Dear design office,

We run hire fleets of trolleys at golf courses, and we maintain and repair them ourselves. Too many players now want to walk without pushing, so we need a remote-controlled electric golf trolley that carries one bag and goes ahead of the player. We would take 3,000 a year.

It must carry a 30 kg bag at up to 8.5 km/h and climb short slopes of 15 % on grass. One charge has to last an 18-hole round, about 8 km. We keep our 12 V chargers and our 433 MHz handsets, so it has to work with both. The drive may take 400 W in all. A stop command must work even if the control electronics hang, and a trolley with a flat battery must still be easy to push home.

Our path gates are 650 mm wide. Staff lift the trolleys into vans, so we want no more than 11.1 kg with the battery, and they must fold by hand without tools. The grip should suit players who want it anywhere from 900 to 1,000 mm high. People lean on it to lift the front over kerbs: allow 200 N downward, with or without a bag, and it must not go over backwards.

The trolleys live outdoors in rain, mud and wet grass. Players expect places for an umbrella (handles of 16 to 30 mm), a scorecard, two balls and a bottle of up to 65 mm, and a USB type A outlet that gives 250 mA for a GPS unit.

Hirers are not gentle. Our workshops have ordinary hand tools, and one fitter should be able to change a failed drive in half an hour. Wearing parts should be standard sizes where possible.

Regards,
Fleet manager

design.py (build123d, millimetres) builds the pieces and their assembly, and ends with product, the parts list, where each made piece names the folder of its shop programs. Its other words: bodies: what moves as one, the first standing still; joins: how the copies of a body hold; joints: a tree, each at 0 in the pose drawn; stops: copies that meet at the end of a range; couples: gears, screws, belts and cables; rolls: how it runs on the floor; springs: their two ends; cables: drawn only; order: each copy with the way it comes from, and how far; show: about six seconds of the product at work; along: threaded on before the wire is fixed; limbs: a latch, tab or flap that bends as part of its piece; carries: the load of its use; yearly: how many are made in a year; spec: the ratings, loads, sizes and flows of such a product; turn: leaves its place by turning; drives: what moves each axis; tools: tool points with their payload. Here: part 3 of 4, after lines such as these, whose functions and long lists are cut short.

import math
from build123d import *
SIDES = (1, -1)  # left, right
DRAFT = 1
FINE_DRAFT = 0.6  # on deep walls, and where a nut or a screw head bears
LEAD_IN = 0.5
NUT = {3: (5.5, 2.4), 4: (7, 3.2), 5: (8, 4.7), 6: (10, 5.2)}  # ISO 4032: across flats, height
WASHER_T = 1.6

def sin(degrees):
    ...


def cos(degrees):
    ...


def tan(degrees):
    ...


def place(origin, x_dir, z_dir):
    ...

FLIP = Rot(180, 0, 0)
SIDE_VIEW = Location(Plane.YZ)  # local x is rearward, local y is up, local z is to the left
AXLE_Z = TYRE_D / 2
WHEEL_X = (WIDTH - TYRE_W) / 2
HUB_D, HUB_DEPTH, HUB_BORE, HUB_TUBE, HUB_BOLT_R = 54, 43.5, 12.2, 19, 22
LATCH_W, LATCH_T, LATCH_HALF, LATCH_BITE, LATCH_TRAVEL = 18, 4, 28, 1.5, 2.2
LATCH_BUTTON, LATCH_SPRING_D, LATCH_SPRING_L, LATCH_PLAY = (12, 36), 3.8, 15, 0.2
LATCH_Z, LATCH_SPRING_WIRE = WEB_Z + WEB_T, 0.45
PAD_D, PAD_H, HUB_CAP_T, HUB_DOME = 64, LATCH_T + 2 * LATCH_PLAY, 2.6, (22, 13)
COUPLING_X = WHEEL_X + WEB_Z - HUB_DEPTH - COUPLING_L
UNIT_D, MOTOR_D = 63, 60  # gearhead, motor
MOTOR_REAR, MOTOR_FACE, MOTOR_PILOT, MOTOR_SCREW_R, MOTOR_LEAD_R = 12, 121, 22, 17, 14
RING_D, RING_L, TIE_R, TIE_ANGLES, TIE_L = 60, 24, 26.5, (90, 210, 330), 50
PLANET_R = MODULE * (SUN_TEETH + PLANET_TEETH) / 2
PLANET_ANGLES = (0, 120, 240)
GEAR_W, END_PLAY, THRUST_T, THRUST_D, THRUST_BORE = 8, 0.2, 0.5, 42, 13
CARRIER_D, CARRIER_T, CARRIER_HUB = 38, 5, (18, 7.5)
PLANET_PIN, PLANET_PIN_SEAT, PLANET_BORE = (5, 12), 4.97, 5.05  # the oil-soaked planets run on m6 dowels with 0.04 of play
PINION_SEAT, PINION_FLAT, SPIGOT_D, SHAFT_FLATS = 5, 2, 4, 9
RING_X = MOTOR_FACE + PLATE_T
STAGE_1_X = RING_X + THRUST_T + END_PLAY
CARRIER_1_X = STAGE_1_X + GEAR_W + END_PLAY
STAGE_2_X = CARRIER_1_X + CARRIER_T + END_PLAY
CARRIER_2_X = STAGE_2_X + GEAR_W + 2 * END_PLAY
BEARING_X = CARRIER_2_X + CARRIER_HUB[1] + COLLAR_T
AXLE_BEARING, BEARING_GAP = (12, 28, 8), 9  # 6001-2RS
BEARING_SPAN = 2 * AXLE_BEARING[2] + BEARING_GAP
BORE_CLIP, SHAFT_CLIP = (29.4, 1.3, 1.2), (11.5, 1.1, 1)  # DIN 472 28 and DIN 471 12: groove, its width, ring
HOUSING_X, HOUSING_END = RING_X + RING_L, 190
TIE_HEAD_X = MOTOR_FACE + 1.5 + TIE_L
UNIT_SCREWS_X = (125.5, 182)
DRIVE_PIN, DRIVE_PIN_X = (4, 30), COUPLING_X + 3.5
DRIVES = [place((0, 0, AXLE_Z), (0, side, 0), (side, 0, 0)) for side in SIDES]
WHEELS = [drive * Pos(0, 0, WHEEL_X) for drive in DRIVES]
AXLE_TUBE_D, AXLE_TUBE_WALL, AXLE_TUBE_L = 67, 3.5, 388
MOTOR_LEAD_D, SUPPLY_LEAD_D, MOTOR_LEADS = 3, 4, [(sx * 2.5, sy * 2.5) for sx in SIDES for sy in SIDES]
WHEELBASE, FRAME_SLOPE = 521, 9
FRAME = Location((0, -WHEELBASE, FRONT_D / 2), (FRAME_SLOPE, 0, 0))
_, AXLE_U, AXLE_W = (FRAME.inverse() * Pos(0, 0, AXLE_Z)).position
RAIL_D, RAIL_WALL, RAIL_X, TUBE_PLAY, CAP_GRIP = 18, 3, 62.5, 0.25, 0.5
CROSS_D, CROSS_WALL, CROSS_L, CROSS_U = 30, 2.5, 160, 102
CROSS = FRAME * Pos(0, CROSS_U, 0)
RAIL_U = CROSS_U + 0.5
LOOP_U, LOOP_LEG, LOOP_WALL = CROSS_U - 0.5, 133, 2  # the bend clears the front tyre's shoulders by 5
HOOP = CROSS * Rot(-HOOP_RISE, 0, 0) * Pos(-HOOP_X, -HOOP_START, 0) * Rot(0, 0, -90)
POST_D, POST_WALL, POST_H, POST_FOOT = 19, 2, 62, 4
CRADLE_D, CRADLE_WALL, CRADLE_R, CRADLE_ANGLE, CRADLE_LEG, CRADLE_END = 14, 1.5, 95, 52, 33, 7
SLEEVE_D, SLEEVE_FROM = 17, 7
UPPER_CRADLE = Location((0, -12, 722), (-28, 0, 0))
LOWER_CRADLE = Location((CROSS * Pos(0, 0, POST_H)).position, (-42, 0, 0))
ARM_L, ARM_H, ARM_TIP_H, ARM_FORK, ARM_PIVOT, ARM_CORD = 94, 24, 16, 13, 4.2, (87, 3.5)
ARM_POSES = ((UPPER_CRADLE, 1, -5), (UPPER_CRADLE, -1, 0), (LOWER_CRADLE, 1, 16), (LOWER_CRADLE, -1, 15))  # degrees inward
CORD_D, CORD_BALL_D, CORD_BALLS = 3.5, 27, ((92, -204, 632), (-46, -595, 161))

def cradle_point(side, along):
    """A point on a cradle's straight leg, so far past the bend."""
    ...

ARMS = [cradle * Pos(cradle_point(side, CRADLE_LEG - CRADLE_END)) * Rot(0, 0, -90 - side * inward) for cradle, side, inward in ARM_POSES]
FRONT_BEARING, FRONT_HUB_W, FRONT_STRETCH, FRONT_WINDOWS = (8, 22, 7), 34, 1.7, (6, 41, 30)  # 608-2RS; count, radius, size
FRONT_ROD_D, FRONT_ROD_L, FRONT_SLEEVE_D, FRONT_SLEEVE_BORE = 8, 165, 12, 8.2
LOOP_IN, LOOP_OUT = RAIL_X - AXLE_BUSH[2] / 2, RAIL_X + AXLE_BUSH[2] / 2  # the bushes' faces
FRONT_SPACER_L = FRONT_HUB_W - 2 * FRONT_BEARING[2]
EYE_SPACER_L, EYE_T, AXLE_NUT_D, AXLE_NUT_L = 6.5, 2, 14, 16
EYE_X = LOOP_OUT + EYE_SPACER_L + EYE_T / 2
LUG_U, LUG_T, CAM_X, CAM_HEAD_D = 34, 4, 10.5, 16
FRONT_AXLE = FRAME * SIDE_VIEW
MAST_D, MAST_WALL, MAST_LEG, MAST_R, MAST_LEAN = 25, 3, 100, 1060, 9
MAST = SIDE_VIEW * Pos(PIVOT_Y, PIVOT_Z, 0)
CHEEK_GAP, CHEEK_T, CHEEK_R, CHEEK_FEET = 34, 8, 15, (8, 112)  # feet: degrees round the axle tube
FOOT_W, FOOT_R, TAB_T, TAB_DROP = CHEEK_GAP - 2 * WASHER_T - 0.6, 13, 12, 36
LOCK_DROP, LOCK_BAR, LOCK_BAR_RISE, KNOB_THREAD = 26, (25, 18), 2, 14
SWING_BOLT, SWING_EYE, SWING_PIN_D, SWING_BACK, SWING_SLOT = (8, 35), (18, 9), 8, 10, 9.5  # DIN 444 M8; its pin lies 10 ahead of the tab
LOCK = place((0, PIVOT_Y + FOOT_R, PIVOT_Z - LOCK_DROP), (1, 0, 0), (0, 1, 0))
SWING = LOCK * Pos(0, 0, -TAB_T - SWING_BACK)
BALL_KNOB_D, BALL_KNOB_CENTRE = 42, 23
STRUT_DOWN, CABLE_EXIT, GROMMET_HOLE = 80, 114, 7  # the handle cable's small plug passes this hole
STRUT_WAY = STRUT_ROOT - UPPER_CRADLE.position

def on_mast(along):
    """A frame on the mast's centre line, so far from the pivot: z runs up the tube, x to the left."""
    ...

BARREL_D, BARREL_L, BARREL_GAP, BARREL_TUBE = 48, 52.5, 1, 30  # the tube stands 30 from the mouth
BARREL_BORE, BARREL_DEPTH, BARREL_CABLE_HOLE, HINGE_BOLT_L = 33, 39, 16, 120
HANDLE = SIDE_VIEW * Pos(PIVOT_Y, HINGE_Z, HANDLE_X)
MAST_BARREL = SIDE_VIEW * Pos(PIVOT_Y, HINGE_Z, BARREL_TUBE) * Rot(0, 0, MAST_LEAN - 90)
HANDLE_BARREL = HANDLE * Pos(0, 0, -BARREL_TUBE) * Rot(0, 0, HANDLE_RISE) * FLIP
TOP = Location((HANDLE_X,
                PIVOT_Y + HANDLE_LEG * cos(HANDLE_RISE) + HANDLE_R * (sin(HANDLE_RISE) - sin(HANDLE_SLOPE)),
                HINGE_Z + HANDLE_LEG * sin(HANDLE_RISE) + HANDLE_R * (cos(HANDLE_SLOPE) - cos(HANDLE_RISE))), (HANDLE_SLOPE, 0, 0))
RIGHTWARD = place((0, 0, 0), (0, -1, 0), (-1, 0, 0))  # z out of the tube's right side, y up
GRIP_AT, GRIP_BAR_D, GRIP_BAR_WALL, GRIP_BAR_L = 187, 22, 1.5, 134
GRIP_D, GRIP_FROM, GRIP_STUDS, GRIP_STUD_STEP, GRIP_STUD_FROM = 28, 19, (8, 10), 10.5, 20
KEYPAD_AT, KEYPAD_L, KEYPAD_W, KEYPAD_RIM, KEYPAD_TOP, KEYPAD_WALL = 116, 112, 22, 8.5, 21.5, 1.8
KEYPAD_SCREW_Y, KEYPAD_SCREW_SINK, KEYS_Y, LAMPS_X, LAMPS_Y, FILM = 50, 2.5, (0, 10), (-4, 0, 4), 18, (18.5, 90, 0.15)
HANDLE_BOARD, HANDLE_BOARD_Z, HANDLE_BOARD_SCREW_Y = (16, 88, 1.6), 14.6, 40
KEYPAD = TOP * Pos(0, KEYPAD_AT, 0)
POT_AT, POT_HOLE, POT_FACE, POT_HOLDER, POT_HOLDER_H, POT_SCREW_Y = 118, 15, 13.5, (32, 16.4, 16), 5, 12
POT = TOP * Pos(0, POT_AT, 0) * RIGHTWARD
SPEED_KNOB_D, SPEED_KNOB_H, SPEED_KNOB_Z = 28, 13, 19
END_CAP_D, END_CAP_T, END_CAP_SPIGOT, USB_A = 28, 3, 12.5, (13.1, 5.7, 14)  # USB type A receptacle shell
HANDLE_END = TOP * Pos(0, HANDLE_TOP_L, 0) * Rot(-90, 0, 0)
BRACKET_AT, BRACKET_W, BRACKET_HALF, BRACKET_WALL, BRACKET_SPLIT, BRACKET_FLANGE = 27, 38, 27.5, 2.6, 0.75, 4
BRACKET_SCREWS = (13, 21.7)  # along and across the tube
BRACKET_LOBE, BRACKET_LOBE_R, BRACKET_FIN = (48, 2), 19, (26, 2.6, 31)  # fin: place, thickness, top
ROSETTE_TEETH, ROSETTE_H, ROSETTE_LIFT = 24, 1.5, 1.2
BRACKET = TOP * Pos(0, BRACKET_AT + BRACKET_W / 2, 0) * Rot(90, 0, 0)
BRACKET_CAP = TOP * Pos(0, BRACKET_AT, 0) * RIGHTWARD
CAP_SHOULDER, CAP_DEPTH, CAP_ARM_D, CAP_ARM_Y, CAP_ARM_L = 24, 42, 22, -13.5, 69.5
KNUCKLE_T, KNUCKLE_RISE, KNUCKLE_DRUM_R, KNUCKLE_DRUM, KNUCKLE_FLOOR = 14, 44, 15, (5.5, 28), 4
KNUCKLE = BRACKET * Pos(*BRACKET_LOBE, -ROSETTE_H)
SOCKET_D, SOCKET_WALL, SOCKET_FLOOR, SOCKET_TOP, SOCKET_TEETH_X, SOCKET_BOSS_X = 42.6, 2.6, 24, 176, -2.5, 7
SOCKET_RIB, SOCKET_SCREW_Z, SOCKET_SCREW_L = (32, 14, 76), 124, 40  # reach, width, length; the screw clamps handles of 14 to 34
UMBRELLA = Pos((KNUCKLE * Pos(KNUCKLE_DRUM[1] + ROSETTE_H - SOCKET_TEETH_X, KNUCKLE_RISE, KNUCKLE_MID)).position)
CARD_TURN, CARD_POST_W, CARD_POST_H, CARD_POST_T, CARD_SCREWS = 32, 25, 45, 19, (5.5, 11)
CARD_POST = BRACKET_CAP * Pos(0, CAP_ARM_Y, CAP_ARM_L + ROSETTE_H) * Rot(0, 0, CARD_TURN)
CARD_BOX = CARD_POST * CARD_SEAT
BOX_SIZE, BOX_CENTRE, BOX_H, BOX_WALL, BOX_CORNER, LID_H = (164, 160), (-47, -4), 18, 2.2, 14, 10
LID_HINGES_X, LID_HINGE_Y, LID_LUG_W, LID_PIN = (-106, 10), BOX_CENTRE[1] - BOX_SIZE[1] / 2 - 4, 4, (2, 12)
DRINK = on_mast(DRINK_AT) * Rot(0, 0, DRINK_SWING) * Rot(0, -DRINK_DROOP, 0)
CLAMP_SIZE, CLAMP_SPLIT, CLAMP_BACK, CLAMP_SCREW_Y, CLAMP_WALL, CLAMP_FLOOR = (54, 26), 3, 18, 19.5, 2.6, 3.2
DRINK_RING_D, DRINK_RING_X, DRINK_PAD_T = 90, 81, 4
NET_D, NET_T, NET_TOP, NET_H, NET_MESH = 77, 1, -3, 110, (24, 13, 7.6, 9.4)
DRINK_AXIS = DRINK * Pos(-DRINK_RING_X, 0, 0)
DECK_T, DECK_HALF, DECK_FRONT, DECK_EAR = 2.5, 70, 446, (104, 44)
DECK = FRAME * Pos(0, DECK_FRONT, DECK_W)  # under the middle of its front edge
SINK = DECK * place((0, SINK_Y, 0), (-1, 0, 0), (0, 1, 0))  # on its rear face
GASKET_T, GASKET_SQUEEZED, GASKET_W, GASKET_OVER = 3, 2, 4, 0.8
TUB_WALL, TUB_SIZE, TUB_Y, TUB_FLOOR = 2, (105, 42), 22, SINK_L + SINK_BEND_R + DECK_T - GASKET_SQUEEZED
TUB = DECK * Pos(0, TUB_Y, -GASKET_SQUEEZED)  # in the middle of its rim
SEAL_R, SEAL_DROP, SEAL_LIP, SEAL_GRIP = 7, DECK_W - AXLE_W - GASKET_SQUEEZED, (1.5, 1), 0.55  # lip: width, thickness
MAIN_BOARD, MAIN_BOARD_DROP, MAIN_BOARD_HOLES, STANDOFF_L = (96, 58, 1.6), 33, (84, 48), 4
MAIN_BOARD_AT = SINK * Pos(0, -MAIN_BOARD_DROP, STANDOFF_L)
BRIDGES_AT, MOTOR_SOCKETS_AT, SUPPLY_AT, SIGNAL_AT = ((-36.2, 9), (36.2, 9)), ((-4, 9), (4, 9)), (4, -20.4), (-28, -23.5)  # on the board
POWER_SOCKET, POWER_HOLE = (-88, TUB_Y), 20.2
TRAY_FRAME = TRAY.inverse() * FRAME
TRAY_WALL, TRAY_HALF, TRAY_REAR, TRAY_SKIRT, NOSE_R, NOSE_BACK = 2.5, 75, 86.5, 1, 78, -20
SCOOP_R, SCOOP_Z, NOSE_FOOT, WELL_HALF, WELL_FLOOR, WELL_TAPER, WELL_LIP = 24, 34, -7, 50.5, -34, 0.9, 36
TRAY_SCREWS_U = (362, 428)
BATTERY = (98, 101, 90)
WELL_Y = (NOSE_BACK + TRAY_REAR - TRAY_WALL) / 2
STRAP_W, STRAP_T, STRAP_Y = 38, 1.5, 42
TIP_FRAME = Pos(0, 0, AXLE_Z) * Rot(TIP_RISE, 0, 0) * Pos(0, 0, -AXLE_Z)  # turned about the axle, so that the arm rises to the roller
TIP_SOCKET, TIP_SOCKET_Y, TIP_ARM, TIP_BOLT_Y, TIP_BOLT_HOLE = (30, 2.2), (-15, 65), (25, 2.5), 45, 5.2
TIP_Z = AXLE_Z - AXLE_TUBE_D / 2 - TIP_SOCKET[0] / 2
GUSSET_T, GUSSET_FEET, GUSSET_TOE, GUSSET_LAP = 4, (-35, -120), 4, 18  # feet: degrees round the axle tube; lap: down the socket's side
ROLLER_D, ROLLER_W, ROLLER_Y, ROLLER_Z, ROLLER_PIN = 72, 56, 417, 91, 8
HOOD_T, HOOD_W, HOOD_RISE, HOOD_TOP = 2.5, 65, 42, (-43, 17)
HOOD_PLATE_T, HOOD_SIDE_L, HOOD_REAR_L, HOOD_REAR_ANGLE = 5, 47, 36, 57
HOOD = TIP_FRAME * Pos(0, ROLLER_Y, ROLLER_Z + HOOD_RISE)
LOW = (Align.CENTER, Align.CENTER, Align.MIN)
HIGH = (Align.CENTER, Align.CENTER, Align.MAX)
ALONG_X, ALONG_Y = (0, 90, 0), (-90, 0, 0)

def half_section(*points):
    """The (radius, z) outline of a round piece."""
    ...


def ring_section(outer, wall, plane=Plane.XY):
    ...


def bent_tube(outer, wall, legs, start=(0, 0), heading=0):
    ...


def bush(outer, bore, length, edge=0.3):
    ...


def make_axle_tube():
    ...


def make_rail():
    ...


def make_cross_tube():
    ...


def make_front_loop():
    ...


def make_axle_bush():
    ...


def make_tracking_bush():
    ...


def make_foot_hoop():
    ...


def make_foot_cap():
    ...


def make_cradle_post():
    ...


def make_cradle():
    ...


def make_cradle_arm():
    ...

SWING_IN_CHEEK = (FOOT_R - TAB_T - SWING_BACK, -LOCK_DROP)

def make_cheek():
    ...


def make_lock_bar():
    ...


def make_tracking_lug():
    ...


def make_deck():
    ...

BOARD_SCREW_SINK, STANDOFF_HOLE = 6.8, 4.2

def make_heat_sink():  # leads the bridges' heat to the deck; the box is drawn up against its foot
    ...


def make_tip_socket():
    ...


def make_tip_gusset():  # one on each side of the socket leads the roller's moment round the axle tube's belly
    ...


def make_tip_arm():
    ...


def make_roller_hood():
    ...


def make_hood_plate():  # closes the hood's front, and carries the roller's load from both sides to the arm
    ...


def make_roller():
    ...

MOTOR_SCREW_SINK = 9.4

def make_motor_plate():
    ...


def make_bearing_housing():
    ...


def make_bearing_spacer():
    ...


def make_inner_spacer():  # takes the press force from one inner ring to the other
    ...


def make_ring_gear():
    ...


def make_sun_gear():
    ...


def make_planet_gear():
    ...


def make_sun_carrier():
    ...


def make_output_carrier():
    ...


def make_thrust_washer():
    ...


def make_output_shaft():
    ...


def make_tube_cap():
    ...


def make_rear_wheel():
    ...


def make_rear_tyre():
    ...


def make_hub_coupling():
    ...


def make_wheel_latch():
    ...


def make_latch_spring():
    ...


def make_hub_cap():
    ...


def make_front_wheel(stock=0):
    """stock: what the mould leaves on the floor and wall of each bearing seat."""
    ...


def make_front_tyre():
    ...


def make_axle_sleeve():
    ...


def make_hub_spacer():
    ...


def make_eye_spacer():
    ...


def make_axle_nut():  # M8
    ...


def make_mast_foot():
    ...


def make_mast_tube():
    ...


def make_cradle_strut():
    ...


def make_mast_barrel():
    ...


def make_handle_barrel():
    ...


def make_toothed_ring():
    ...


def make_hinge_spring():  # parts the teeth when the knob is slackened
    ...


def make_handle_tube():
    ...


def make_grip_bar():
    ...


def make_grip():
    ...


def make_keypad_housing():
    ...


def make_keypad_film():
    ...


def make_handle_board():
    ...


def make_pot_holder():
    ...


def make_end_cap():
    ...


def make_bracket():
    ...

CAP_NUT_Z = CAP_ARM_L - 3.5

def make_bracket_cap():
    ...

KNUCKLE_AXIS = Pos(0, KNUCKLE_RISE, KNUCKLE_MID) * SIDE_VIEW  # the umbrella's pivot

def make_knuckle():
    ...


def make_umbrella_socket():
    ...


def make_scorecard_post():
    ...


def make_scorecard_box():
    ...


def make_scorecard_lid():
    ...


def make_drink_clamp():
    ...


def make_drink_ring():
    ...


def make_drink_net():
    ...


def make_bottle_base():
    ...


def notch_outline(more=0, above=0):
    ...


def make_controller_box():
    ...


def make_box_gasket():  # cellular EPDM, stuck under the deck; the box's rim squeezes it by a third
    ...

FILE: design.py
def notch_seal(lead_d, leads):
    """Fills a notch of the box, with a lip to each side of the wall. It is slit with a knife from its top to the holes, and opens over the plugged leads."""
    with BuildPart() as seal:
        extrude(notch_outline(SEAL_GRIP), TUB_WALL / 2, both=True)
        for side in SIDES:
            with BuildSketch(Plane.XY.offset(side * TUB_WALL / 2)):
                add(notch_outline(SEAL_LIP[0]))
            extrude(amount=side * SEAL_LIP[1])
        with Locations(*[(x, y - SEAL_DROP) for x, y in leads]):
            Hole(lead_d / 2)
    return seal.part


def make_motor_lead_seal():
    return notch_seal(MOTOR_LEAD_D, MOTOR_LEADS)


def make_supply_lead_seal():
    return notch_seal(SUPPLY_LEAD_D, [(y, 0) for y in POWER_PINS_Y])


def make_controller_board():
    with BuildPart() as board:
        with BuildSketch():
            Rectangle(*MAIN_BOARD[:2])
            with GridLocations(*MAIN_BOARD_HOLES, 2, 2):
                Circle(STANDOFF_HOLE / 2, mode=Mode.SUBTRACT)
        extrude(amount=MAIN_BOARD[2])
    return board.part


def tray_scoop(wall=0):
    """The room for the folded mast, or with a wall the lump round it."""
    with BuildPart() as scoop:
        with BuildSketch(Plane.XZ.offset(-NOSE_BACK - 3 * wall)):
            with Locations((0, SCOOP_Z)):
                Circle(SCOOP_R + wall)
                Trapezoid(2 * (SCOOP_R + wall) + 3, 50, 88.3, rotation=180, align=(Align.CENTER, Align.MAX))
        extrude(amount=NOSE_R)
        split(bisect_by=Plane(Pos(0, NOSE_BACK - TRAY_WALL - 1 + 3 * wall, WELL_LIP) * Rot(-DRAFT, 0, 0) * Plane.XZ.location))
    return scoop.part


def tray_body(wall=0):
    """The tray as a lump, or with a wall the room under it: a domed nose, a ledge on each rail and a scoop for the folded mast."""
    rear = TRAY_REAR + (20 if wall else 0)
    with BuildPart() as ledges:
        with BuildSketch():
            with Locations((0, NOSE_BACK - 4 + wall)):
                Rectangle(2 * (TRAY_HALF - wall) + 1, rear - NOSE_BACK + 4 - wall, align=(Align.CENTER, Align.MIN))
        extrude(amount=NOSE_R, taper=FINE_DRAFT)
        split(bisect_by=Plane(TRAY_FRAME).offset(RAIL_D / 2 + TRAY_WALL - wall), keep=Keep.BOTTOM)
    with BuildPart() as body:
        Sphere(NOSE_R - wall, rotation=(0, 0, 90))
        split(bisect_by=Plane(Pos(0, NOSE_BACK - wall, NOSE_FOOT) * Rot(DRAFT, 0, 0) * Plane.XZ.location))
        add(ledges.part)
        split(bisect_by=Plane(TRAY_FRAME).offset(-TRAY_SKIRT - wall))
        add(tray_scoop(wall), mode=Mode.SUBTRACT)
    return body.part


def tray_well(wall=0):
    """The battery's room, or with a wall the lump round it."""
    with BuildPart() as well:
        with BuildSketch(Plane.XY.offset(WELL_FLOOR - wall)):
            with Locations((0, WELL_Y)):
                RectangleRounded(2 * (WELL_HALF - WELL_TAPER + wall), 2 * (WELL_Y - NOSE_BACK - WELL_TAPER + wall), 3 + wall)
        extrude(amount=NOSE_R - WELL_FLOOR, taper=-FINE_DRAFT)
    return well.part


def tray_rail_ways():
    with BuildPart() as ways:
        with BuildSketch(Plane(TRAY_FRAME * Pos(0, AXLE_U, 0) * Plane.XZ.location)):
            with GridLocations(2 * RAIL_X, 0, 2, 1):
                Circle(RAIL_D / 2 + 0.3)
                Trapezoid(RAIL_D + 1, 8, 88.6, align=(Align.CENTER, Align.MAX))
        extrude(amount=AXLE_U / 2)
        split(bisect_by=Plane(TRAY_FRAME).offset(RAIL_D / 2), keep=Keep.BOTTOM)
    return ways.part


def make_battery_tray():
    with BuildPart() as well_walls:
        add(tray_well(TRAY_WALL))
        split(bisect_by=Plane(TRAY_FRAME).offset(RAIL_D / 2 + TRAY_WALL), keep=Keep.BOTTOM)
    with BuildPart() as keel:  # where the scoop dips under the skirt
        add(tray_scoop(TRAY_WALL))
        add(tray_scoop(), mode=Mode.SUBTRACT)
        split(bisect_by=Plane(TRAY_FRAME).offset(-TRAY_SKIRT), keep=Keep.BOTTOM)
        split(bisect_by=Plane.XZ.offset(NOSE_R - TRAY_WALL), keep=Keep.BOTTOM)
    with BuildPart() as tray:
        add(tray_body())
        add(tray_body(TRAY_WALL), mode=Mode.SUBTRACT)
        add(well_walls.part)
        add(keel.part)
        with Locations((0, NOSE_BACK, WELL_LIP)):  # the scoop is open to the well above this lip
            Box(2 * SCOOP_R, 20, NOSE_R, align=LOW, mode=Mode.SUBTRACT)
        add(tray_well(), mode=Mode.SUBTRACT)
        add(tray_rail_ways(), mode=Mode.SUBTRACT)
        with Locations(*[(TRAY_FRAME * Pos(side * RAIL_X, u, RAIL_D / 2 + TRAY_WALL / 2)).position for u in TRAY_SCREWS_U for side in SIDES]):
            Cylinder(2.1, 3 * TRAY_WALL, mode=Mode.SUBTRACT)
        with Locations((0, WELL_Y, WELL_FLOOR)):  # drain
            Cylinder(4, 3 * TRAY_WALL, mode=Mode.SUBTRACT)
    return tray.part


# ======== Bought parts
def screw(size, length, head, point=0.1):
    """head: its (radius, z) outline from the shank upward."""
    with BuildPart() as part:
        revolve(half_section((0, -length), (size * 0.4, -length), (size / 2, size * point - length), *head, (0, head[-1][1])))
    return part.part


def with_hex_socket(body, top, size):
    with BuildPart() as part:
        add(body)
        with BuildSketch(Plane.XY.offset(top)):
            RegularPolygon(size * 0.33, 6, major_radius=False)
        extrude(amount=-0.42 * size, mode=Mode.SUBTRACT)
    return part.part


def with_cross_recess(body, top, size):
    with BuildPart() as part:
        add(body)
        with BuildSketch(Plane.XY.offset(top)):
            Rectangle(size, size / 5)
            Rectangle(size / 5, size)
        extrude(amount=-0.4 * size, mode=Mode.SUBTRACT)
    return part.part


def make_cap_screw(size, length):  # ISO 4762
    radius = {3: 5.5, 4: 7, 5: 8.5, 6: 10}[size] / 2
    return with_hex_socket(screw(size, length, [(size / 2, 0), (radius, 0), (radius, 0.9 * size), (radius - 0.1 * size, size)]), size, size)


def make_button_screw(size, length):  # ISO 7380
    return with_hex_socket(screw(size, length, [(size / 2, 0), (0.95 * size, 0), (0.95 * size, 0.1 * size), (0.75 * size, 0.35 * size), (0.42 * size, 0.55 * size)]), 0.55 * size, size)


def make_countersunk_screw(size, length):  # ISO 10642
    return with_hex_socket(screw(size, length, [(size / 2, -0.62 * size), (1.12 * size, 0)]), 0, size)


def make_tapping_screw(size, length):
    return with_cross_recess(screw(size, length, [(size / 2, 0), (0.95 * size, 0), (0.95 * size, 0.48 * size), (0.64 * size, 0.83 * size)], 0.8), 0.83 * size, size)


def make_nut(size, collar=0):  # ISO 4032; with a nylon collar, ISO 10511
    flats, height = NUT[size]
    with BuildPart() as nut:
        with BuildSketch():
            RegularPolygon(flats / 2, 6, major_radius=False)
        extrude(amount=height)
        if collar:
            revolve(half_section((0, height), (0.47 * flats, height), (0.4 * flats, height + collar), (0, height + collar)))
        Hole(size / 2)
    return nut.part


def make_square_nut(size):
    flats, height = NUT[size]
    with BuildPart() as nut:
        Box(flats, flats, height, align=LOW)
        Hole(size / 2)
    return nut.part


def make_pin(size, length):
    with BuildPart() as pin:
        Cylinder(size / 2, length, align=LOW)
        chamfer(pin.edges().filter_by(GeomType.CIRCLE), size / 10)
    return pin.part


def make_rivet(size, grip):
    with BuildPart() as rivet:
        Cylinder(size / 2, grip, align=HIGH)
        for face, way in ((0, 1), (-grip, -1)):
            revolve(half_section((0, face), (0.87 * size, face), (0.7 * size, face + way * 0.33 * size), (0.35 * size, face + way * 0.55 * size), (0, face + way * 0.6 * size)))
    return rivet.part


def make_shoulder_screw():  # ISO 7379 8 x 50, M6
    grip = CHEEK_GAP + 2 * CHEEK_T
    return with_hex_socket(screw(6, grip + 11, [(3, -grip), (3.98, -grip), (3.98, 0), (6.5, 0), (6.5, 5), (6, 5.5)]), 5.5, 6)


def make_swing_bolt():
    (size, length), (eye, width) = SWING_BOLT, SWING_EYE
    with BuildPart() as bolt:
        Cylinder(eye / 2, width, rotation=ALONG_X)
        with Locations(FLIP):
            add(make_stud(size, length))
        Cylinder(SWING_PIN_D / 2 + 0.03, 2 * width, rotation=ALONG_X, mode=Mode.SUBTRACT)
    return bolt.part


def make_stud(size, length):
    return screw(size, length, [(size / 2, 0)])


def make_insert(size, length):
    with BuildPart() as insert:
        extrude(ring_section(size + 1, 0.5), -length)
    return insert.part


def make_plain_ring(outer, bore, length):
    with BuildPart() as ring:
        extrude(ring_section(outer, (outer - bore) / 2), length)
    return ring.part


def make_inner_ring(bore, outer, width):
    return bush(bore + 0.32 * (outer - bore), bore, width, 0.2)


def make_outer_ring(bore, outer, width):
    race, rim = (bore + 0.32 * (outer - bore)) / 2 + 0.03, outer / 2 - 0.16 * (outer - bore)
    with BuildPart() as ring:  # with its balls and seals
        revolve(half_section((race, 0.3), (rim, 0.3), (rim, 0), (outer / 2 - 0.3, 0), (outer / 2, 0.3), (outer / 2, width - 0.3), (outer / 2 - 0.3, width), (rim, width), (rim, width - 0.3), (race, width - 0.3)))
    return ring.part


def make_shaft_circlip():
    groove = SHAFT_CLIP[0] / 2
    with BuildPart() as clip:
        with BuildSketch():
            with Locations((0, 0.36)):
                Circle(groove + 1.44)
            with GridLocations(6.7, 0, 2, 1):
                Rectangle(3.4, 2 * groove, align=(Align.CENTER, Align.MAX))
            Circle(groove + 3.3, mode=Mode.INTERSECT)
            Circle(groove, mode=Mode.SUBTRACT)
            Rectangle(3.3, 3 * groove, align=(Align.CENTER, Align.MAX), mode=Mode.SUBTRACT)
            with Locations((-3.35, -6.6), (3.35, -6.6)):
                Circle(0.85, mode=Mode.SUBTRACT)
        extrude(amount=SHAFT_CLIP[2])
    return clip.part

def make_bore_circlip():
    groove = BORE_CLIP[0] / 2
    with BuildPart() as clip:
        with BuildSketch():
            Circle(groove + 1)
            with Locations((0, -0.6)):
                Circle(groove - 2.3, mode=Mode.SUBTRACT)
            with Locations((0, -groove)):
                Rectangle(14, 10.6)
            Circle(groove, mode=Mode.INTERSECT)
            Rectangle(5.4, 2 * groove, align=(Align.CENTER, Align.MAX), mode=Mode.SUBTRACT)
            with Locations((-4.7, -11.3), (4.7, -11.3)):
                Circle(1, mode=Mode.SUBTRACT)
        extrude(amount=BORE_CLIP[2])
    return clip.part


MOTOR_L = MOTOR_FACE - MOTOR_REAR


def make_motor_stator():
    can = MOTOR_D / 2
    with BuildPart() as stator:
        revolve(half_section((0, -MOTOR_L), (can - 1.5, -MOTOR_L), (can, 1.5 - MOTOR_L), (can, -LEAD_IN), (can - LEAD_IN, 0), (MOTOR_PILOT / 2, 0), (MOTOR_PILOT / 2, 3), (4.03, 3),
                             (4.03, -10), (can - 2.5, -10), (can - 2.5, 6 - MOTOR_L), (13, 6 - MOTOR_L), (13, 11 - MOTOR_L), (4.03, 11 - MOTOR_L), (4.03, 2 - MOTOR_L), (0, 2 - MOTOR_L)))
        with BuildSketch(Plane.XY.offset(-18)):  # two ferrite magnets
            add(ring_section(MOTOR_D - 4, can - 2 - 21.5))
            Rectangle(MOTOR_D, 16, mode=Mode.SUBTRACT)
        extrude(amount=-56)
        with Locations(*[(0, side * 18.8, 19 - MOTOR_L) for side in SIDES]):  # carbon brushes in their holders
            Box(8, 19.5, 10)
        with PolarLocations(MOTOR_SCREW_R, 2):
            Cylinder(2, 9, align=HIGH, mode=Mode.SUBTRACT)
    return stator.part


def make_motor_rotor():
    shoulder = STAGE_1_X - MOTOR_FACE
    with BuildPart() as rotor:
        revolve(half_section((0, 2.5 - MOTOR_L), (4, 2.5 - MOTOR_L), (4, 11.2 - MOTOR_L), (9, 11.2 - MOTOR_L), (9, -83), (17, -82), (18, -74), (21, -74), (21, -18), (18, -18), (16, -12),
                             (6, -12), (6, -10.2), (4, -10.2), (4, shoulder), (PINION_SEAT / 2, shoulder), (PINION_SEAT / 2, shoulder + GEAR_W - 0.5), (PINION_SEAT / 2 - 0.3, shoulder + GEAR_W - 0.2), (0, shoulder + GEAR_W - 0.2)))
        with Locations((0, 0, -46)):
            with PolarLocations(21, 12):  # the armature's slots
                Box(4, 2.2, 57, mode=Mode.SUBTRACT)
        with Locations((PINION_FLAT + 2, 0, shoulder)):
            Box(4, PINION_SEAT, GEAR_W, align=LOW, mode=Mode.SUBTRACT)
    return rotor.part


def make_tube_plug(tube, wall, head, depth):
    bore = tube / 2 - wall
    with BuildPart() as plug:
        revolve(half_section((0, head), ((tube - head) / 2, head), (tube / 2, head / 2), (tube / 2, 0), (bore + 0.03, 0), (bore + 0.03, 1 - depth), (bore - 0.6, -depth),
                             (bore - 2, -depth), (bore - 2, 0), (0, 0)))
    return plug.part


def make_grommet(hole, bore, panel):
    with BuildPart() as grommet:
        revolve(half_section((bore / 2, 1.5), (hole / 2 + 1, 1.5), (hole / 2 + 1.5, 0), (hole / 2, 0), (hole / 2, -panel), (hole / 2 + 1.5, -panel), (hole / 2 + 0.5, -panel - 1.5), (bore / 2, -panel - 1.5)))
    return grommet.part


def make_tube_grommet(hole, bore, tube, wall, leads=((0, 0),)):
    """A grommet as it lies in a tube's wall."""
    middle = Plane.YZ.shift_origin((0, 0, -tube / 2))
    with BuildPart() as grommet:
        Cylinder(hole / 2 + 1.5, tube / 2)
        extrude(ring_section(tube + 3, wall + 3, middle), tube, both=True, mode=Mode.INTERSECT)
        with BuildPart(mode=Mode.SUBTRACT):
            extrude(ring_section(tube, wall, middle), tube, both=True)
            Hole(hole / 2)
        with Locations(*leads):
            Hole(bore / 2)
    return grommet.part


def make_cable_tie(bore):
    with BuildPart() as tie:
        Cylinder(bore / 2 + 1, 2.5, align=HIGH)
        Box(4.4, bore / 2 + 4, 3.6, align=(Align.CENTER, Align.MAX, Align.MAX))
        Hole(bore / 2)
    return tie.part


def make_standoff():
    with BuildPart() as standoff:
        revolve(half_section((1.5, -STANDOFF_L), (2.8, -STANDOFF_L), (2.8, 0), (STANDOFF_HOLE / 2 + 0.04, 0), (STANDOFF_HOLE / 2 + 0.04, 1.5), (1.5, 1.5)))
    return standoff.part


def make_cradle_sleeve():
    start = Vector(CRADLE_R * sin(SLEEVE_FROM), -CRADLE_R * (1 - cos(SLEEVE_FROM)))
    return bent_tube(SLEEVE_D, (SLEEVE_D - CRADLE_D) / 2, ((CRADLE_R, SLEEVE_FROM - CRADLE_ANGLE),), start, -SLEEVE_FROM)


def make_cord_ball():
    with BuildPart() as ball:
        Sphere(CORD_BALL_D / 2)
        Hole(CORD_D / 2 + 0.5)
    return ball.part


def make_ball_knob():
    with BuildPart() as knob:
        with Locations((0, 0, BALL_KNOB_CENTRE)):
            Sphere(BALL_KNOB_D / 2)
        Cylinder(9, 8, align=LOW)
        with Locations(*[Pos(0, 0, BALL_KNOB_CENTRE) * Rot(0, 0, 60 * k + 20) * Rot(0, 32, 0) * Pos(0, 0, BALL_KNOB_D / 2) for k in range(6)]):
            Cylinder(1.8, 4, mode=Mode.SUBTRACT)  # dimples
        Cylinder(4, KNOB_THREAD, align=LOW, mode=Mode.SUBTRACT)
    return knob.part


def make_wing_knob(across, height, stud):
    """A three-winged knob on an M6 stud."""
    with BuildPart() as knob:
        revolve(half_section((0, 0), (6.5, 0), (5.5, height - 13), (9, height - 9), (across / 2, height - 4), (across / 2, height - 1), (across / 2 - 2, height), (0, height - 3)))
        with Locations((0, 0, height / 2)):
            with PolarLocations(0.62 * across, 3, 90):
                Cylinder(0.38 * across, 2 * height, mode=Mode.SUBTRACT)
        add(make_stud(6, stud))
    return knob.part


def make_thumb_screw():
    return screw(5, 50, [(2.5, 0), (7.5, 0), (7.5, 8), (6.5, 10.5), (4, 12)])


def make_thumb_nut():
    return bush(16, 5, 10, 1.5)


def make_tracking_eye():
    with BuildPart() as eye:
        with BuildSketch():
            Circle(10)
            Rectangle(14, 8, align=(Align.MIN, Align.CENTER))
            Circle(FRONT_SLEEVE_BORE / 2, mode=Mode.SUBTRACT)
        extrude(amount=EYE_T / 2, both=True)
        with Locations((12, 0, 0)):
            Cylinder(2.5, LUG_U + LUG_T + 2, rotation=ALONG_X, align=LOW)
    return eye.part


def make_release_rod():
    with BuildPart() as rod:
        add(screw(FRONT_ROD_D, FRONT_ROD_L, [(FRONT_ROD_D / 2, 0), (CAM_HEAD_D / 2, 0), (CAM_HEAD_D / 2, 17), (CAM_HEAD_D / 2 - 3, 20)]))
        with Locations((0, 0, CAM_X)):
            Cylinder(3.55, 2 * CAM_HEAD_D, rotation=ALONG_Y, mode=Mode.SUBTRACT)
    return rod.part


def make_release_lever():
    top = CAM_HEAD_D / 2 + 0.2
    with BuildPart() as lever:
        with BuildSketch(Plane.XY.offset(top)):
            Circle(7)
            SlotArc(RadiusArc((0, 0), (36, 4), -70), 9)
            SlotArc(RadiusArc((16, -0.5), (32, 2.6), -70), 4, mode=Mode.SUBTRACT)
        extrude(amount=4)
        Cylinder(3.5, 2 * top)
        with Locations((0, 0, -top)):
            Cylinder(5, 2, align=HIGH)
    return lever.part


def make_bumper(across, height):
    with BuildPart() as bumper:
        revolve(half_section((0, 0), (across / 2, 0), (across / 2 - 0.3 * height, -height), (0, -height)))
    return bumper.part


def make_pot_body():
    with BuildPart() as body:
        Box(9.5, 9.5, 7, align=HIGH)
        Cylinder(3.5, 5, align=LOW)
        with Locations((0, 0, -3)):
            Cylinder(3.03, 8, align=LOW, mode=Mode.SUBTRACT)
        with Locations(*[(-5.5, y, -5) for y in (-2.5, 0, 2.5)]):
            Box(2.4, 0.8, 0.4)
    return body.part


def make_pot_shaft():
    with BuildPart() as shaft:
        with Locations((0, 0, -3)):
            Cylinder(3, 18, align=LOW)
        with Locations((0, 3.5, 8)):
            Box(6, 4, 8, align=LOW, mode=Mode.SUBTRACT)
    return shaft.part


def make_panel_nut(size, flats, height):
    with BuildPart() as nut:
        with BuildSketch():
            RegularPolygon(flats / 2, 6, major_radius=False)
            Circle(size / 2, mode=Mode.SUBTRACT)
        extrude(amount=height)
    return nut.part


def make_speed_knob():
    with BuildPart() as knob:
        Cylinder(SPEED_KNOB_D / 2, SPEED_KNOB_H, align=LOW)
        chamfer(knob.edges().group_by(Axis.Z)[-1], 1.5)
        with PolarLocations(SPEED_KNOB_D / 2 + 1.2, 12):
            Cylinder(2, 3 * SPEED_KNOB_H, mode=Mode.SUBTRACT)
        with Locations((0, 0, POT_FACE - SPEED_KNOB_Z)):
            add(make_pot_shaft(), mode=Mode.SUBTRACT)
    return knob.part


def make_usb_socket():
    wide, high, deep = USB_A
    with BuildPart() as socket:
        Box(wide, high, deep, align=HIGH)
        Box(12.5, 5.1, 9, align=HIGH, mode=Mode.SUBTRACT)
        with Locations((0, 1, -1)):
            Box(11.1, 1.8, 9, align=HIGH)
    return socket.part


def make_usb_cover():
    with BuildPart() as cover:
        with BuildSketch():
            Circle(END_CAP_D / 2 - 2)
            RectangleRounded(END_CAP_D / 2 + 2, 7, 2, align=(Align.MIN, Align.CENTER))
        extrude(amount=1.5)
        with Locations((0, -1.25, 0)):
            Box(12.6, 2.6, 5, align=HIGH)
    return cover.part


POWER_PINS_Y, POWER_TOP, POWER_CUPS = (-3.5, 3.5), 7, 11


def make_power_socket():
    with BuildPart() as socket:
        revolve(half_section((0, -8), (9, -8), (9, -2), (11.5, -2), (11.5, 0), (10, 0), (10, POWER_TOP), (8, POWER_TOP), (8, 1), (0, 1)))
        with Locations(*[(0, y, -POWER_CUPS) for y in POWER_PINS_Y]):
            Cylinder(1.75, POWER_CUPS + 6, align=LOW)
        with Locations((7.5, 0, 1)):  # the key that keeps the poles right
            Box(2, 2, POWER_TOP - 1, align=LOW)
    return socket.part


def make_socket_boot():
    depth = GASKET_SQUEEZED + SEAL_DROP
    with BuildPart() as boot:
        revolve(half_section((8.5, -2), (11, -2), (11, -depth - 2), (8, -depth - 5), (0, -depth - 5), (0, -depth - 3.5), (7.4, -depth - 3.5), (9.5, -depth - 1.4), (9.5, -9), (8.5, -8)))
        with Locations(*[(0, y, -depth) for y in POWER_PINS_Y]):
            Cylinder(SUPPLY_LEAD_D / 2, 12, rotation=ALONG_X, align=LOW, mode=Mode.SUBTRACT)
    return boot.part


def make_power_plug():
    with BuildPart() as plug:
        revolve(half_section((0, 1), (8, 1), (8, POWER_TOP), (10, POWER_TOP), (10, POWER_TOP + 6.5), (8.5, POWER_TOP + 8), (0, POWER_TOP + 8)))
        add(make_power_socket(), mode=Mode.SUBTRACT)
    return plug.part


def make_battery():
    with BuildPart() as battery:
        Box(*BATTERY, align=LOW)
        fillet(battery.edges(), 5)
    return battery.part


def make_strap():
    top, bottom, ledge = WELL_FLOOR + BATTERY[2], WELL_FLOOR - TRAY_WALL, 41.2
    half = [(WELL_HALF + 2.1, bottom), (RAIL_X + RAIL_D / 2, 15), (TRAY_HALF + 0.6, 19.5), (TRAY_HALF + 0.6, ledge), (BATTERY[0] / 2 - 2, top)]
    with BuildPart() as strap:
        with BuildSketch(Plane.XZ) as band:
            loop = Polygon(*half, *[(-x, z) for x, z in reversed(half)], align=None, mode=Mode.PRIVATE)
            offset(loop, STRAP_T)
            with BuildLine():  # the loose ends
                Spline((20, top + 1.4 * STRAP_T), (48, top + 1.6 * STRAP_T), (90, top - 9), (138, top - 24))
                Spline((TRAY_HALF + 1.4, 21), (100, 4), (128, -8), (142, 4), (134, 20))
            trace(line_width=STRAP_T)
            add(loop, mode=Mode.SUBTRACT)
        extrude(amount=STRAP_W / 2, both=True)
    return strap.part


def make_thermal_pad():
    with BuildPart() as pad:
        Box(16, 16, STANDOFF_L + 0.5, align=HIGH)
    return pad.part


# ======== Places
OUTWARD_X, REARWARD = Rot(0, 90, 0), Rot(-90, 0, 0)  # turn a part's z to +x or +y
CRADLES = (LOWER_CRADLE, UPPER_CRADLE)
CRADLE_ENDS = [cradle * place(cradle_point(side, CRADLE_LEG), (0, 0, 1), cradle_point(side, 1) - cradle_point(side, 0)) for cradle, side, _ in ARM_POSES]
TIP = TIP_FRAME * Pos(0, 0, TIP_Z) * REARWARD
TIP_BOLT = TIP * Pos(0, 0, TIP_BOLT_Y) * OUTWARD_X
ROLLER = TIP_FRAME * Pos(0, ROLLER_Y, ROLLER_Z) * SIDE_VIEW
PLANETS = [drive * Rot(0, 0, angle) * Pos(PLANET_R, 0, x) for drive in DRIVES for x in (STAGE_1_X, STAGE_2_X) for angle in PLANET_ANGLES]
AXLE_BEARINGS = [drive * Pos(0, 0, BEARING_X + k * (AXLE_BEARING[2] + BEARING_GAP)) for drive in DRIVES for k in (0, 1)]
HUB_BOLTS = [wheel * Pos(0, side * HUB_BOLT_R, 0) for wheel in WHEELS for side in SIDES]
FRONT_BEARINGS = [FRONT_AXLE * Pos(0, 0, z) for z in (FRONT_SPACER_L / 2, -FRONT_HUB_W / 2)]
RELEASE_CAM = FRONT_AXLE * Pos(0, 0, LOOP_OUT + CAM_X) * REARWARD
WIRE_GROMMET = Pos(0, 0, AXLE_Z) * Rot(90 + FRAME_SLOPE, 0, 0) * Pos(0, 0, AXLE_TUBE_D / 2)
MAST_GROMMET = on_mast(CABLE_EXIT) * Pos(MAST_D / 2, 0, 0) * OUTWARD_X
HINGE_KNOB = HANDLE * Pos(0, 0, BARREL_L - BARREL_TUBE + WASHER_T)
BRACKET_BOLTS = [BRACKET_CAP * Pos(sx * BRACKET_SCREWS[0], sy * BRACKET_SCREWS[1], 0) for sx in SIDES for sy in SIDES]
BRACKET_NUTS = [BRACKET * Pos(BRACKET_SPLIT + BRACKET_FLANGE + z * tan(FINE_DRAFT), sy * BRACKET_SCREWS[1], z) * OUTWARD_X
                for z in (BRACKET_W / 2 + sx * BRACKET_SCREWS[0] for sx in SIDES) for sy in SIDES]
KNUCKLE_BOLT = BRACKET * Pos(*BRACKET_LOBE, BRACKET_W - 6)
UMBRELLA_KNOB = UMBRELLA * Pos(SOCKET_BOSS_X, 0, 0) * OUTWARD_X
UMBRELLA_INSERT = UMBRELLA * Pos(SOCKET_RIB[0] + 3, 0, SOCKET_SCREW_Z) * OUTWARD_X
CARD_KNOB = CARD_POST * Pos(0, 0, CARD_POST_T)
LID_AXIS = CARD_BOX * Pos(0, LID_HINGE_Y, BOX_H) * OUTWARD_X
DRINK_SCREWS = [DRINK * Pos(0, side * CLAMP_SCREW_Y, 0) * OUTWARD_X for side in SIDES]
BOARD_POSTS = [MAIN_BOARD_AT * Pos(sx * MAIN_BOARD_HOLES[0] / 2, sy * MAIN_BOARD_HOLES[1] / 2, 0) for sx in SIDES for sy in SIDES]
POWER = DECK * Pos(*POWER_SOCKET, 0)
POT_BODY = POT * Pos(0, 0, POT_FACE)
USB = HANDLE_END * Pos(0, 0, END_CAP_T)

if __name__ == "__main__":
    rail, cheek, cradle, cradle_arm, cradle_sleeve, tube_plug = make_rail(), make_cheek(), make_cradle(), make_cradle_arm(), make_cradle_sleeve(), make_tube_plug(CROSS_D, CROSS_WALL, 2, 7.5)
    cradle_plug, short_screw = make_tube_plug(CRADLE_D, CRADLE_WALL, 1.5, 4.5), make_tapping_screw(2.9, 6.5)
    stator, rotor, motor_plate, thrust_washer = make_motor_stator(), make_motor_rotor(), make_motor_plate(), make_thrust_washer()
    ring_gear, sun_gear, planet_gear, sun_carrier, output_carrier = make_ring_gear(), make_sun_gear(), make_planet_gear(), make_sun_carrier(), make_output_carrier()
    housing, bearing_spacer, inner_spacer, output_shaft, tube_cap = make_bearing_housing(), make_bearing_spacer(), make_inner_spacer(), make_output_shaft(), make_tube_cap()
    axle_inner, axle_outer, bore_circlip, shaft_circlip = make_inner_ring(*AXLE_BEARING), make_outer_ring(*AXLE_BEARING), make_bore_circlip(), make_shaft_circlip()
    motor_screw, tie_screw, unit_screw = make_countersunk_screw(4, 16), make_cap_screw(3, TIE_L), make_cap_screw(4, 10)
    planet_pin, drive_pin, lid_pin = make_pin(*PLANET_PIN), make_pin(*DRIVE_PIN), make_pin(*LID_PIN)
    rear_wheel, rear_tyre, coupling, latch, hub_cap = make_rear_wheel(), make_rear_tyre(), make_hub_coupling(), make_wheel_latch(), make_hub_cap()
    latch_spring, hub_bolt = make_latch_spring(), make_cap_screw(5, 80)
    front_inner, front_outer, axle_sleeve = make_inner_ring(*FRONT_BEARING), make_outer_ring(*FRONT_BEARING), make_axle_sleeve()
    lock_nut_m4, lock_nut_m5, square_nut, nut_m5, nut_m6 = make_nut(4, 1.8), make_nut(5, 1.5), make_square_nut(3), make_nut(5), make_nut(6)
    arm_screw, box_screw, bracket_screw, board_screw = make_button_screw(4, 30), make_button_screw(4, 12), make_cap_screw(3, 14), make_countersunk_screw(3, 8)
    tray_screw, keypad_screw, holder_screw, small_screw = make_tapping_screw(3.5, 9.5), make_tapping_screw(2.9, 13), make_tapping_screw(2.9, 9.5), make_tapping_screw(2.2, 6.5)
    nylon_washer, standoff, thermal_pad = make_plain_ring(16, 8.4, WASHER_T), make_standoff(), make_thermal_pad()
    toothed_ring, ball_knob, wing_knob, cord_ball = make_toothed_ring(), make_ball_knob(), make_wing_knob(36, 25, 30), make_cord_ball()
    drink_clamp, thumb_screw, tip_gusset = make_drink_clamp(), make_thumb_screw(), make_tip_gusset()

    assembly = Compound(children=[
        Pos(0, 0, AXLE_Z) * make_axle_tube(),  # Axle tube-1
        *[FRAME * Pos(side * RAIL_X, RAIL_U, 0) * SIDE_VIEW * rail for side in SIDES],  # Rail
        CROSS * make_cross_tube(),  # Cross tube-1
        *[CROSS * Rot(0, side * 90, 0) * Pos(0, 0, CROSS_L / 2) * tube_plug for side in SIDES],  # Tube plug
        FRAME * Pos(-RAIL_X, LOOP_U, 0) * Rot(0, 0, -90) * make_front_loop(),  # Front loop-1
        FRONT_AXLE * Pos(0, 0, LOOP_IN) * make_axle_bush(),  # Axle bush-1
        FRONT_AXLE * Pos(0, 0, -LOOP_OUT) * make_tracking_bush(),  # Tracking bush-1
        HOOP * make_foot_hoop(),  # Foot hoop-1
        HOOP * make_foot_cap(),  # Foot cap-1
        CROSS * Pos(0, 0, POST_H) * SIDE_VIEW * Rot(0, 0, -90) * make_cradle_post(),  # Cradle post-1
        *[at * cradle for at in CRADLES],  # Cradle
        *[at * Rot(0, turn, 0) * cradle_sleeve for at in CRADLES for turn in (0, 180)],  # Cradle sleeve
        *[at * cradle_plug for at in CRADLE_ENDS],  # Cradle plug
        *[at * cradle_arm for at in ARMS],  # Cradle arm
        *[at * Pos(0, 0, ARM_H / 2) * arm_screw for at in ARMS],  # Arm screw
        *[at * Pos(0, 0, -ARM_H / 2) * FLIP * lock_nut_m4 for at in ARMS],  # Arm nut
        *[Pos(at) * OUTWARD_X * cord_ball for at in CORD_BALLS],  # Cord ball
        *[MAST * Pos(0, 0, z) * cheek for z in (CHEEK_GAP / 2, -CHEEK_GAP / 2 - CHEEK_T)],  # Cheek
        LOCK * Pos(0, 0, -TAB_T) * make_lock_bar(),  # Lock bar-1
        LOCK * Pos(0, -LOCK_BAR_RISE, -TAB_T - LOCK_BAR[0]) * make_bumper(18, 5),  # Bumper-1
        FRAME * Pos(-RAIL_X, LUG_U, 0) * place((0, 0, 0), (-1, 0, 0), (0, 1, 0)) * make_tracking_lug(),  # Tracking lug-1
        DECK * make_deck(),  # Deck-1
        SINK * make_heat_sink(),  # Heat sink-1

        TIP * make_tip_socket(),  # Anti-tip socket-1
        *[TIP_FRAME * Pos(x, 0, AXLE_Z) * SIDE_VIEW * tip_gusset for x in (TIP_SOCKET[0] / 2, -TIP_SOCKET[0] / 2 - GUSSET_T)],  # Anti-tip gusset
        TIP * make_tip_arm(),  # Anti-tip arm-1
        TIP_BOLT * Pos(0, 0, TIP_SOCKET[0] / 2) * make_cap_screw(5, 40),  # Anti-tip bolt-1
        TIP_BOLT * Pos(0, 0, -TIP_SOCKET[0] / 2) * FLIP * lock_nut_m5,  # Anti-tip nut-1
        HOOD * make_roller_hood(),  # Roller hood-1
        HOOD * Pos(0, HOOD_TOP[0] + HOOD_PLATE_T, -HOOD_T) * Rot(90, 0, 0) * make_hood_plate(),  # Hood plate-1
        ROLLER * make_roller(),  # Roller-1
        ROLLER * Pos(0, 0, HOOD_W / 2) * make_rivet(ROLLER_PIN, HOOD_W),  # Roller rivet-1

        *[drive * Pos(0, 0, MOTOR_FACE) * stator for drive in DRIVES],  # Motor stator
        *[drive * Pos(0, 0, MOTOR_FACE) * rotor for drive in DRIVES],  # Motor rotor
        *[drive * Pos(0, 0, MOTOR_FACE) * motor_plate for drive in DRIVES],  # Motor plate
        *[drive * Pos(side * MOTOR_SCREW_R, 0, RING_X - MOTOR_SCREW_SINK / 2 + 4.48) * motor_screw for drive in DRIVES for side in SIDES],  # Motor screw
        *[drive * Pos(0, 0, RING_X) * thrust_washer for drive in DRIVES],  # Thrust washer
        *[drive * Pos(0, 0, RING_X) * ring_gear for drive in DRIVES],  # Ring gear
        *[drive * Pos(0, 0, STAGE_1_X) * sun_gear for drive in DRIVES],  # Sun gear
        *[at * planet_gear for at in PLANETS],  # Planet gear
        *[drive * Pos(0, 0, CARRIER_1_X) * sun_carrier for drive in DRIVES],  # Sun carrier
        *[drive * Pos(0, 0, CARRIER_2_X) * output_carrier for drive in DRIVES],  # Output carrier
        *[drive * Rot(0, 0, angle) * Pos(PLANET_R, 0, x + CARRIER_T - PLANET_PIN[1]) * planet_pin for drive in DRIVES for x in (CARRIER_1_X, CARRIER_2_X) for angle in PLANET_ANGLES],  # Planet pin
        *[drive * Pos(0, 0, HOUSING_X) * housing for drive in DRIVES],  # Bearing housing
        *[drive * Rot(0, 0, angle) * Pos(TIE_R, 0, TIE_HEAD_X) * tie_screw for drive in DRIVES for angle in TIE_ANGLES],  # Tie screw
        *[at * axle_inner for at in AXLE_BEARINGS],  # Axle inner ring
        *[at * axle_outer for at in AXLE_BEARINGS],  # Axle outer ring
        *[drive * Pos(0, 0, BEARING_X + AXLE_BEARING[2]) * bearing_spacer for drive in DRIVES],  # Bearing spacer
        *[drive * Pos(0, 0, BEARING_X + AXLE_BEARING[2]) * inner_spacer for drive in DRIVES],  # Inner spacer
        *[drive * Pos(0, 0, BEARING_X - BORE_CLIP[2]) * bore_circlip for drive in DRIVES],  # Bore circlip
        *[drive * Pos(0, 0, BEARING_X) * output_shaft for drive in DRIVES],  # Output shaft
        *[drive * Pos(0, 0, BEARING_X + BEARING_SPAN) * shaft_circlip for drive in DRIVES],  # Shaft circlip
        *[drive * Pos(0, -AXLE_TUBE_D / 2, x) * Rot(90, 0, 0) * unit_screw for drive in DRIVES for x in UNIT_SCREWS_X],  # Gearmotor screw
        *[drive * Pos(0, 0, AXLE_TUBE_L / 2) * tube_cap for drive in DRIVES],  # Tube cap
        *[drive * Pos(-DRIVE_PIN[1] / 2, 0, DRIVE_PIN_X) * OUTWARD_X * drive_pin for drive in DRIVES],  # Drive pin

        *[drive * Pos(0, 0, COUPLING_X) * coupling for drive in DRIVES],  # Hub coupling
        *[wheel * rear_wheel for wheel in WHEELS],  # Rear wheel
        *[wheel * rear_tyre for wheel in WHEELS],  # Rear tyre
        *[wheel * Pos(0, 0, LATCH_Z + LATCH_PLAY) * latch for wheel in WHEELS],  # Wheel latch
        *[wheel * Pos(-LATCH_HALF, 0, LATCH_Z + PAD_H / 2) * OUTWARD_X * latch_spring for wheel in WHEELS],  # Latch spring
        *[wheel * Pos(0, 0, LATCH_Z + PAD_H) * hub_cap for wheel in WHEELS],  # Hub cap
        *[at * Pos(0, 0, LATCH_Z + PAD_H + HUB_CAP_T) * hub_bolt for at in HUB_BOLTS],  # Hub bolt
        *[at * Pos(0, 0, COUPLING_X - WHEEL_X) * FLIP * lock_nut_m5 for at in HUB_BOLTS],  # Hub nut

        FRONT_AXLE * make_front_wheel(),  # Front wheel-1
        FRONT_AXLE * make_front_tyre(),  # Front tyre-1
        *[at * front_inner for at in FRONT_BEARINGS],  # Front inner ring
        *[at * front_outer for at in FRONT_BEARINGS],  # Front outer ring
        FRONT_AXLE * Pos(0, 0, -FRONT_SPACER_L / 2) * make_hub_spacer(),  # Hub spacer-1
        *[FRONT_AXLE * Pos(0, 0, z) * axle_sleeve for z in (FRONT_HUB_W / 2, -LOOP_IN)],  # Axle sleeve
        FRONT_AXLE * Pos(0, 0, LOOP_OUT) * make_release_rod(),  # Release rod-1
        RELEASE_CAM * make_release_lever(),  # Release lever-1
        FRONT_AXLE * Pos(0, 0, -LOOP_OUT - EYE_SPACER_L) * make_eye_spacer(),  # Eye spacer-1
        FRONT_AXLE * Pos(0, 0, -EYE_X) * make_tracking_eye(),  # Tracking eye-1
        FRAME * Pos(-EYE_X, LUG_U + LUG_T, 0) * REARWARD * make_thumb_nut(),  # Tracking nut-1
        FRAME * Pos(-EYE_X, LUG_U - NUT[5][1], 0) * REARWARD * Rot(0, 0, 30) * nut_m5,  # Tracking lock nut-1
        FRONT_AXLE * Pos(0, 0, -EYE_X - EYE_T / 2 - AXLE_NUT_L) * make_axle_nut(),  # Axle nut-1

        MAST * make_mast_foot(),  # Mast foot-1
        MAST * make_mast_tube(),  # Mast tube-1
        place(UPPER_CRADLE.position, STRUT_WAY, (1, 0, 0)) * make_cradle_strut(),  # Cradle strut-1
        MAST_BARREL * make_mast_barrel(),  # Mast barrel-1
        *[MAST * Pos(0, 0, z) * nylon_washer for z in (CHEEK_GAP / 2 - WASHER_T, -CHEEK_GAP / 2)],  # Pivot washer
        MAST * Pos(0, 0, CHEEK_GAP / 2 + CHEEK_T) * make_shoulder_screw(),  # Pivot bolt-1
        MAST * Pos(0, 0, -CHEEK_GAP / 2 - CHEEK_T) * FLIP * make_nut(6, 1.8),  # Pivot nut-1
        *[at * ball_knob for at in (LOCK, HINGE_KNOB)],  # Ball knob
        SWING * make_swing_bolt(),  # Swing bolt-1
        MAST * Pos(*SWING_IN_CHEEK, -CHEEK_GAP / 2 - CHEEK_T) * make_pin(SWING_PIN_D, CHEEK_GAP + 2 * CHEEK_T),  # Swing pin-1
        *[at * Pos(0, 0, BARREL_GAP / 2) * toothed_ring for at in (MAST_BARREL, HANDLE_BARREL)],  # Toothed ring
        MAST_BARREL * Pos(0, 0, -BARREL_L) * FLIP * make_countersunk_screw(8, HINGE_BOLT_L),  # Hinge bolt-1
        MAST_BARREL * Pos(0, 0, -BARREL_DEPTH) * make_hinge_spring(),  # Hinge spring-1
        HINGE_KNOB * Pos(0, 0, -WASHER_T) * make_plain_ring(16, 8.4, WASHER_T),  # Hinge washer-1

        HANDLE_BARREL * make_handle_barrel(),  # Handle barrel-1
        HANDLE * make_handle_tube(),  # Handle tube-1
        TOP * Pos(0, GRIP_AT, 0) * place((0, 0, 0), (-1, 0, 0), (0, 1, 0)) * make_grip_bar(),  # Grip bar-1
        TOP * Pos(-GRIP_FROM, GRIP_AT, 0) * RIGHTWARD * make_grip(),  # Grip-1
        KEYPAD * make_keypad_housing(),  # Keypad housing-1
        KEYPAD * Pos(0, 0, KEYPAD_TOP) * make_keypad_film(),  # Keypad film-1
        KEYPAD * Pos(0, 0, HANDLE_BOARD_Z) * make_handle_board(),  # Handle board-1
        *[KEYPAD * Pos(0, side * HANDLE_BOARD_SCREW_Y, HANDLE_BOARD_Z) * FLIP * small_screw for side in SIDES],  # Handle board screw
        *[KEYPAD * Pos(0, side * KEYPAD_SCREW_Y, KEYPAD_TOP - KEYPAD_SCREW_SINK) * keypad_screw for side in SIDES],  # Keypad screw
        POT * make_pot_holder(),  # Potentiometer holder-1
        *[POT * Pos(side * POT_SCREW_Y, 0, POT_HOLDER[2]) * holder_screw for side in SIDES],  # Holder screw
        POT_BODY * make_pot_body(),  # Potentiometer-1
        POT_BODY * make_pot_shaft(),  # Potentiometer shaft-1
        POT * Pos(0, 0, POT_HOLDER[2]) * make_panel_nut(7, 10, 2),  # Potentiometer nut-1
        POT * Pos(0, 0, SPEED_KNOB_Z) * make_speed_knob(),  # Speed knob-1
        HANDLE_END * make_end_cap(),  # End cap-1
        USB * make_usb_socket(),  # USB socket-1
        USB * make_usb_cover(),  # USB cover-1

        BRACKET * make_bracket(),  # Bracket-1
        BRACKET_CAP * make_bracket_cap(),  # Bracket cap-1
        *[at * Pos(0, 0, BRACKET_SPLIT + BRACKET_FLANGE) * bracket_screw for at in BRACKET_BOLTS],  # Bracket screw
        *[at * square_nut for at in BRACKET_NUTS],  # Bracket nut
        KNUCKLE * make_knuckle(),  # Knuckle-1
        KNUCKLE_BOLT * make_cap_screw(6, 45),  # Knuckle bolt-1
        KNUCKLE * Pos(0, 0, -ROSETTE_H - KNUCKLE_FLOOR) * FLIP * nut_m6,  # Captive nut-1
        KNUCKLE * KNUCKLE_AXIS * Pos(0, 0, KNUCKLE_DRUM[1] - KNUCKLE_FLOOR) * FLIP * nut_m6,  # Captive nut-2
        BRACKET_CAP * Pos(0, CAP_ARM_Y, CAP_NUT_Z) * FLIP * nut_m6,  # Captive nut-3
        UMBRELLA * make_umbrella_socket(),  # Umbrella socket-1
        *[at * wing_knob for at in (UMBRELLA_KNOB, CARD_KNOB)],  # Wing knob
        UMBRELLA_INSERT * make_insert(6, 7),  # Umbrella insert-1
        UMBRELLA_INSERT * Pos(0, 0, 2) * make_wing_knob(29, 22, SOCKET_SCREW_L),  # Umbrella screw-1
        CARD_POST * make_scorecard_post(),  # Scorecard post-1
        CARD_BOX * make_scorecard_box(),  # Scorecard box-1
        *[CARD_BOX * Pos(0, side * CARD_SCREWS[0], BOX_WALL) * box_screw for side in SIDES],  # Box screw
        *[CARD_BOX * Pos(0, side * CARD_SCREWS[0], -3) * FLIP * lock_nut_m4 for side in SIDES],  # Box nut
        CARD_BOX * make_scorecard_lid(),  # Scorecard lid-1
        *[LID_AXIS * Pos(0, 0, x - LID_PIN[1] / 2) * lid_pin for x in LID_HINGES_X],  # Lid pin
        *[DRINK * Rot(0, turn, 0) * drink_clamp for turn in (0, 180)],  # Drink clamp
        *[at * Pos(0, 0, CLAMP_BACK) * thumb_screw for at in DRINK_SCREWS],  # Thumb screw
        *[at * Pos(0, 0, -CLAMP_BACK - DRINK_PAD_T) * FLIP * nut_m5 for at in DRINK_SCREWS],  # Drink nut
        DRINK_AXIS * make_drink_ring(),  # Drink ring-1
        DRINK_AXIS * Pos(0, 0, NET_TOP) * make_drink_net(),  # Drink net-1
        DRINK_AXIS * Pos(0, 0, NET_TOP - NET_H) * make_bottle_base(),  # Bottle base-1

        MAIN_BOARD_AT * make_controller_board(),  # Controller board-1
        *[at * standoff for at in BOARD_POSTS],  # Standoff
        *[at * Pos(0, 0, BOARD_SCREW_SINK / 2 - 3.36 - STANDOFF_L - DECK_T) * FLIP * board_screw for at in BOARD_POSTS],  # Board screw
        *[MAIN_BOARD_AT * Pos(at) * thermal_pad for at in BRIDGES_AT],  # Thermal pad
        TUB * Pos(0, 0, GASKET_SQUEEZED - GASKET_T) * make_box_gasket(),  # Box gasket-1
        TUB * make_controller_box(),  # Controller box-1
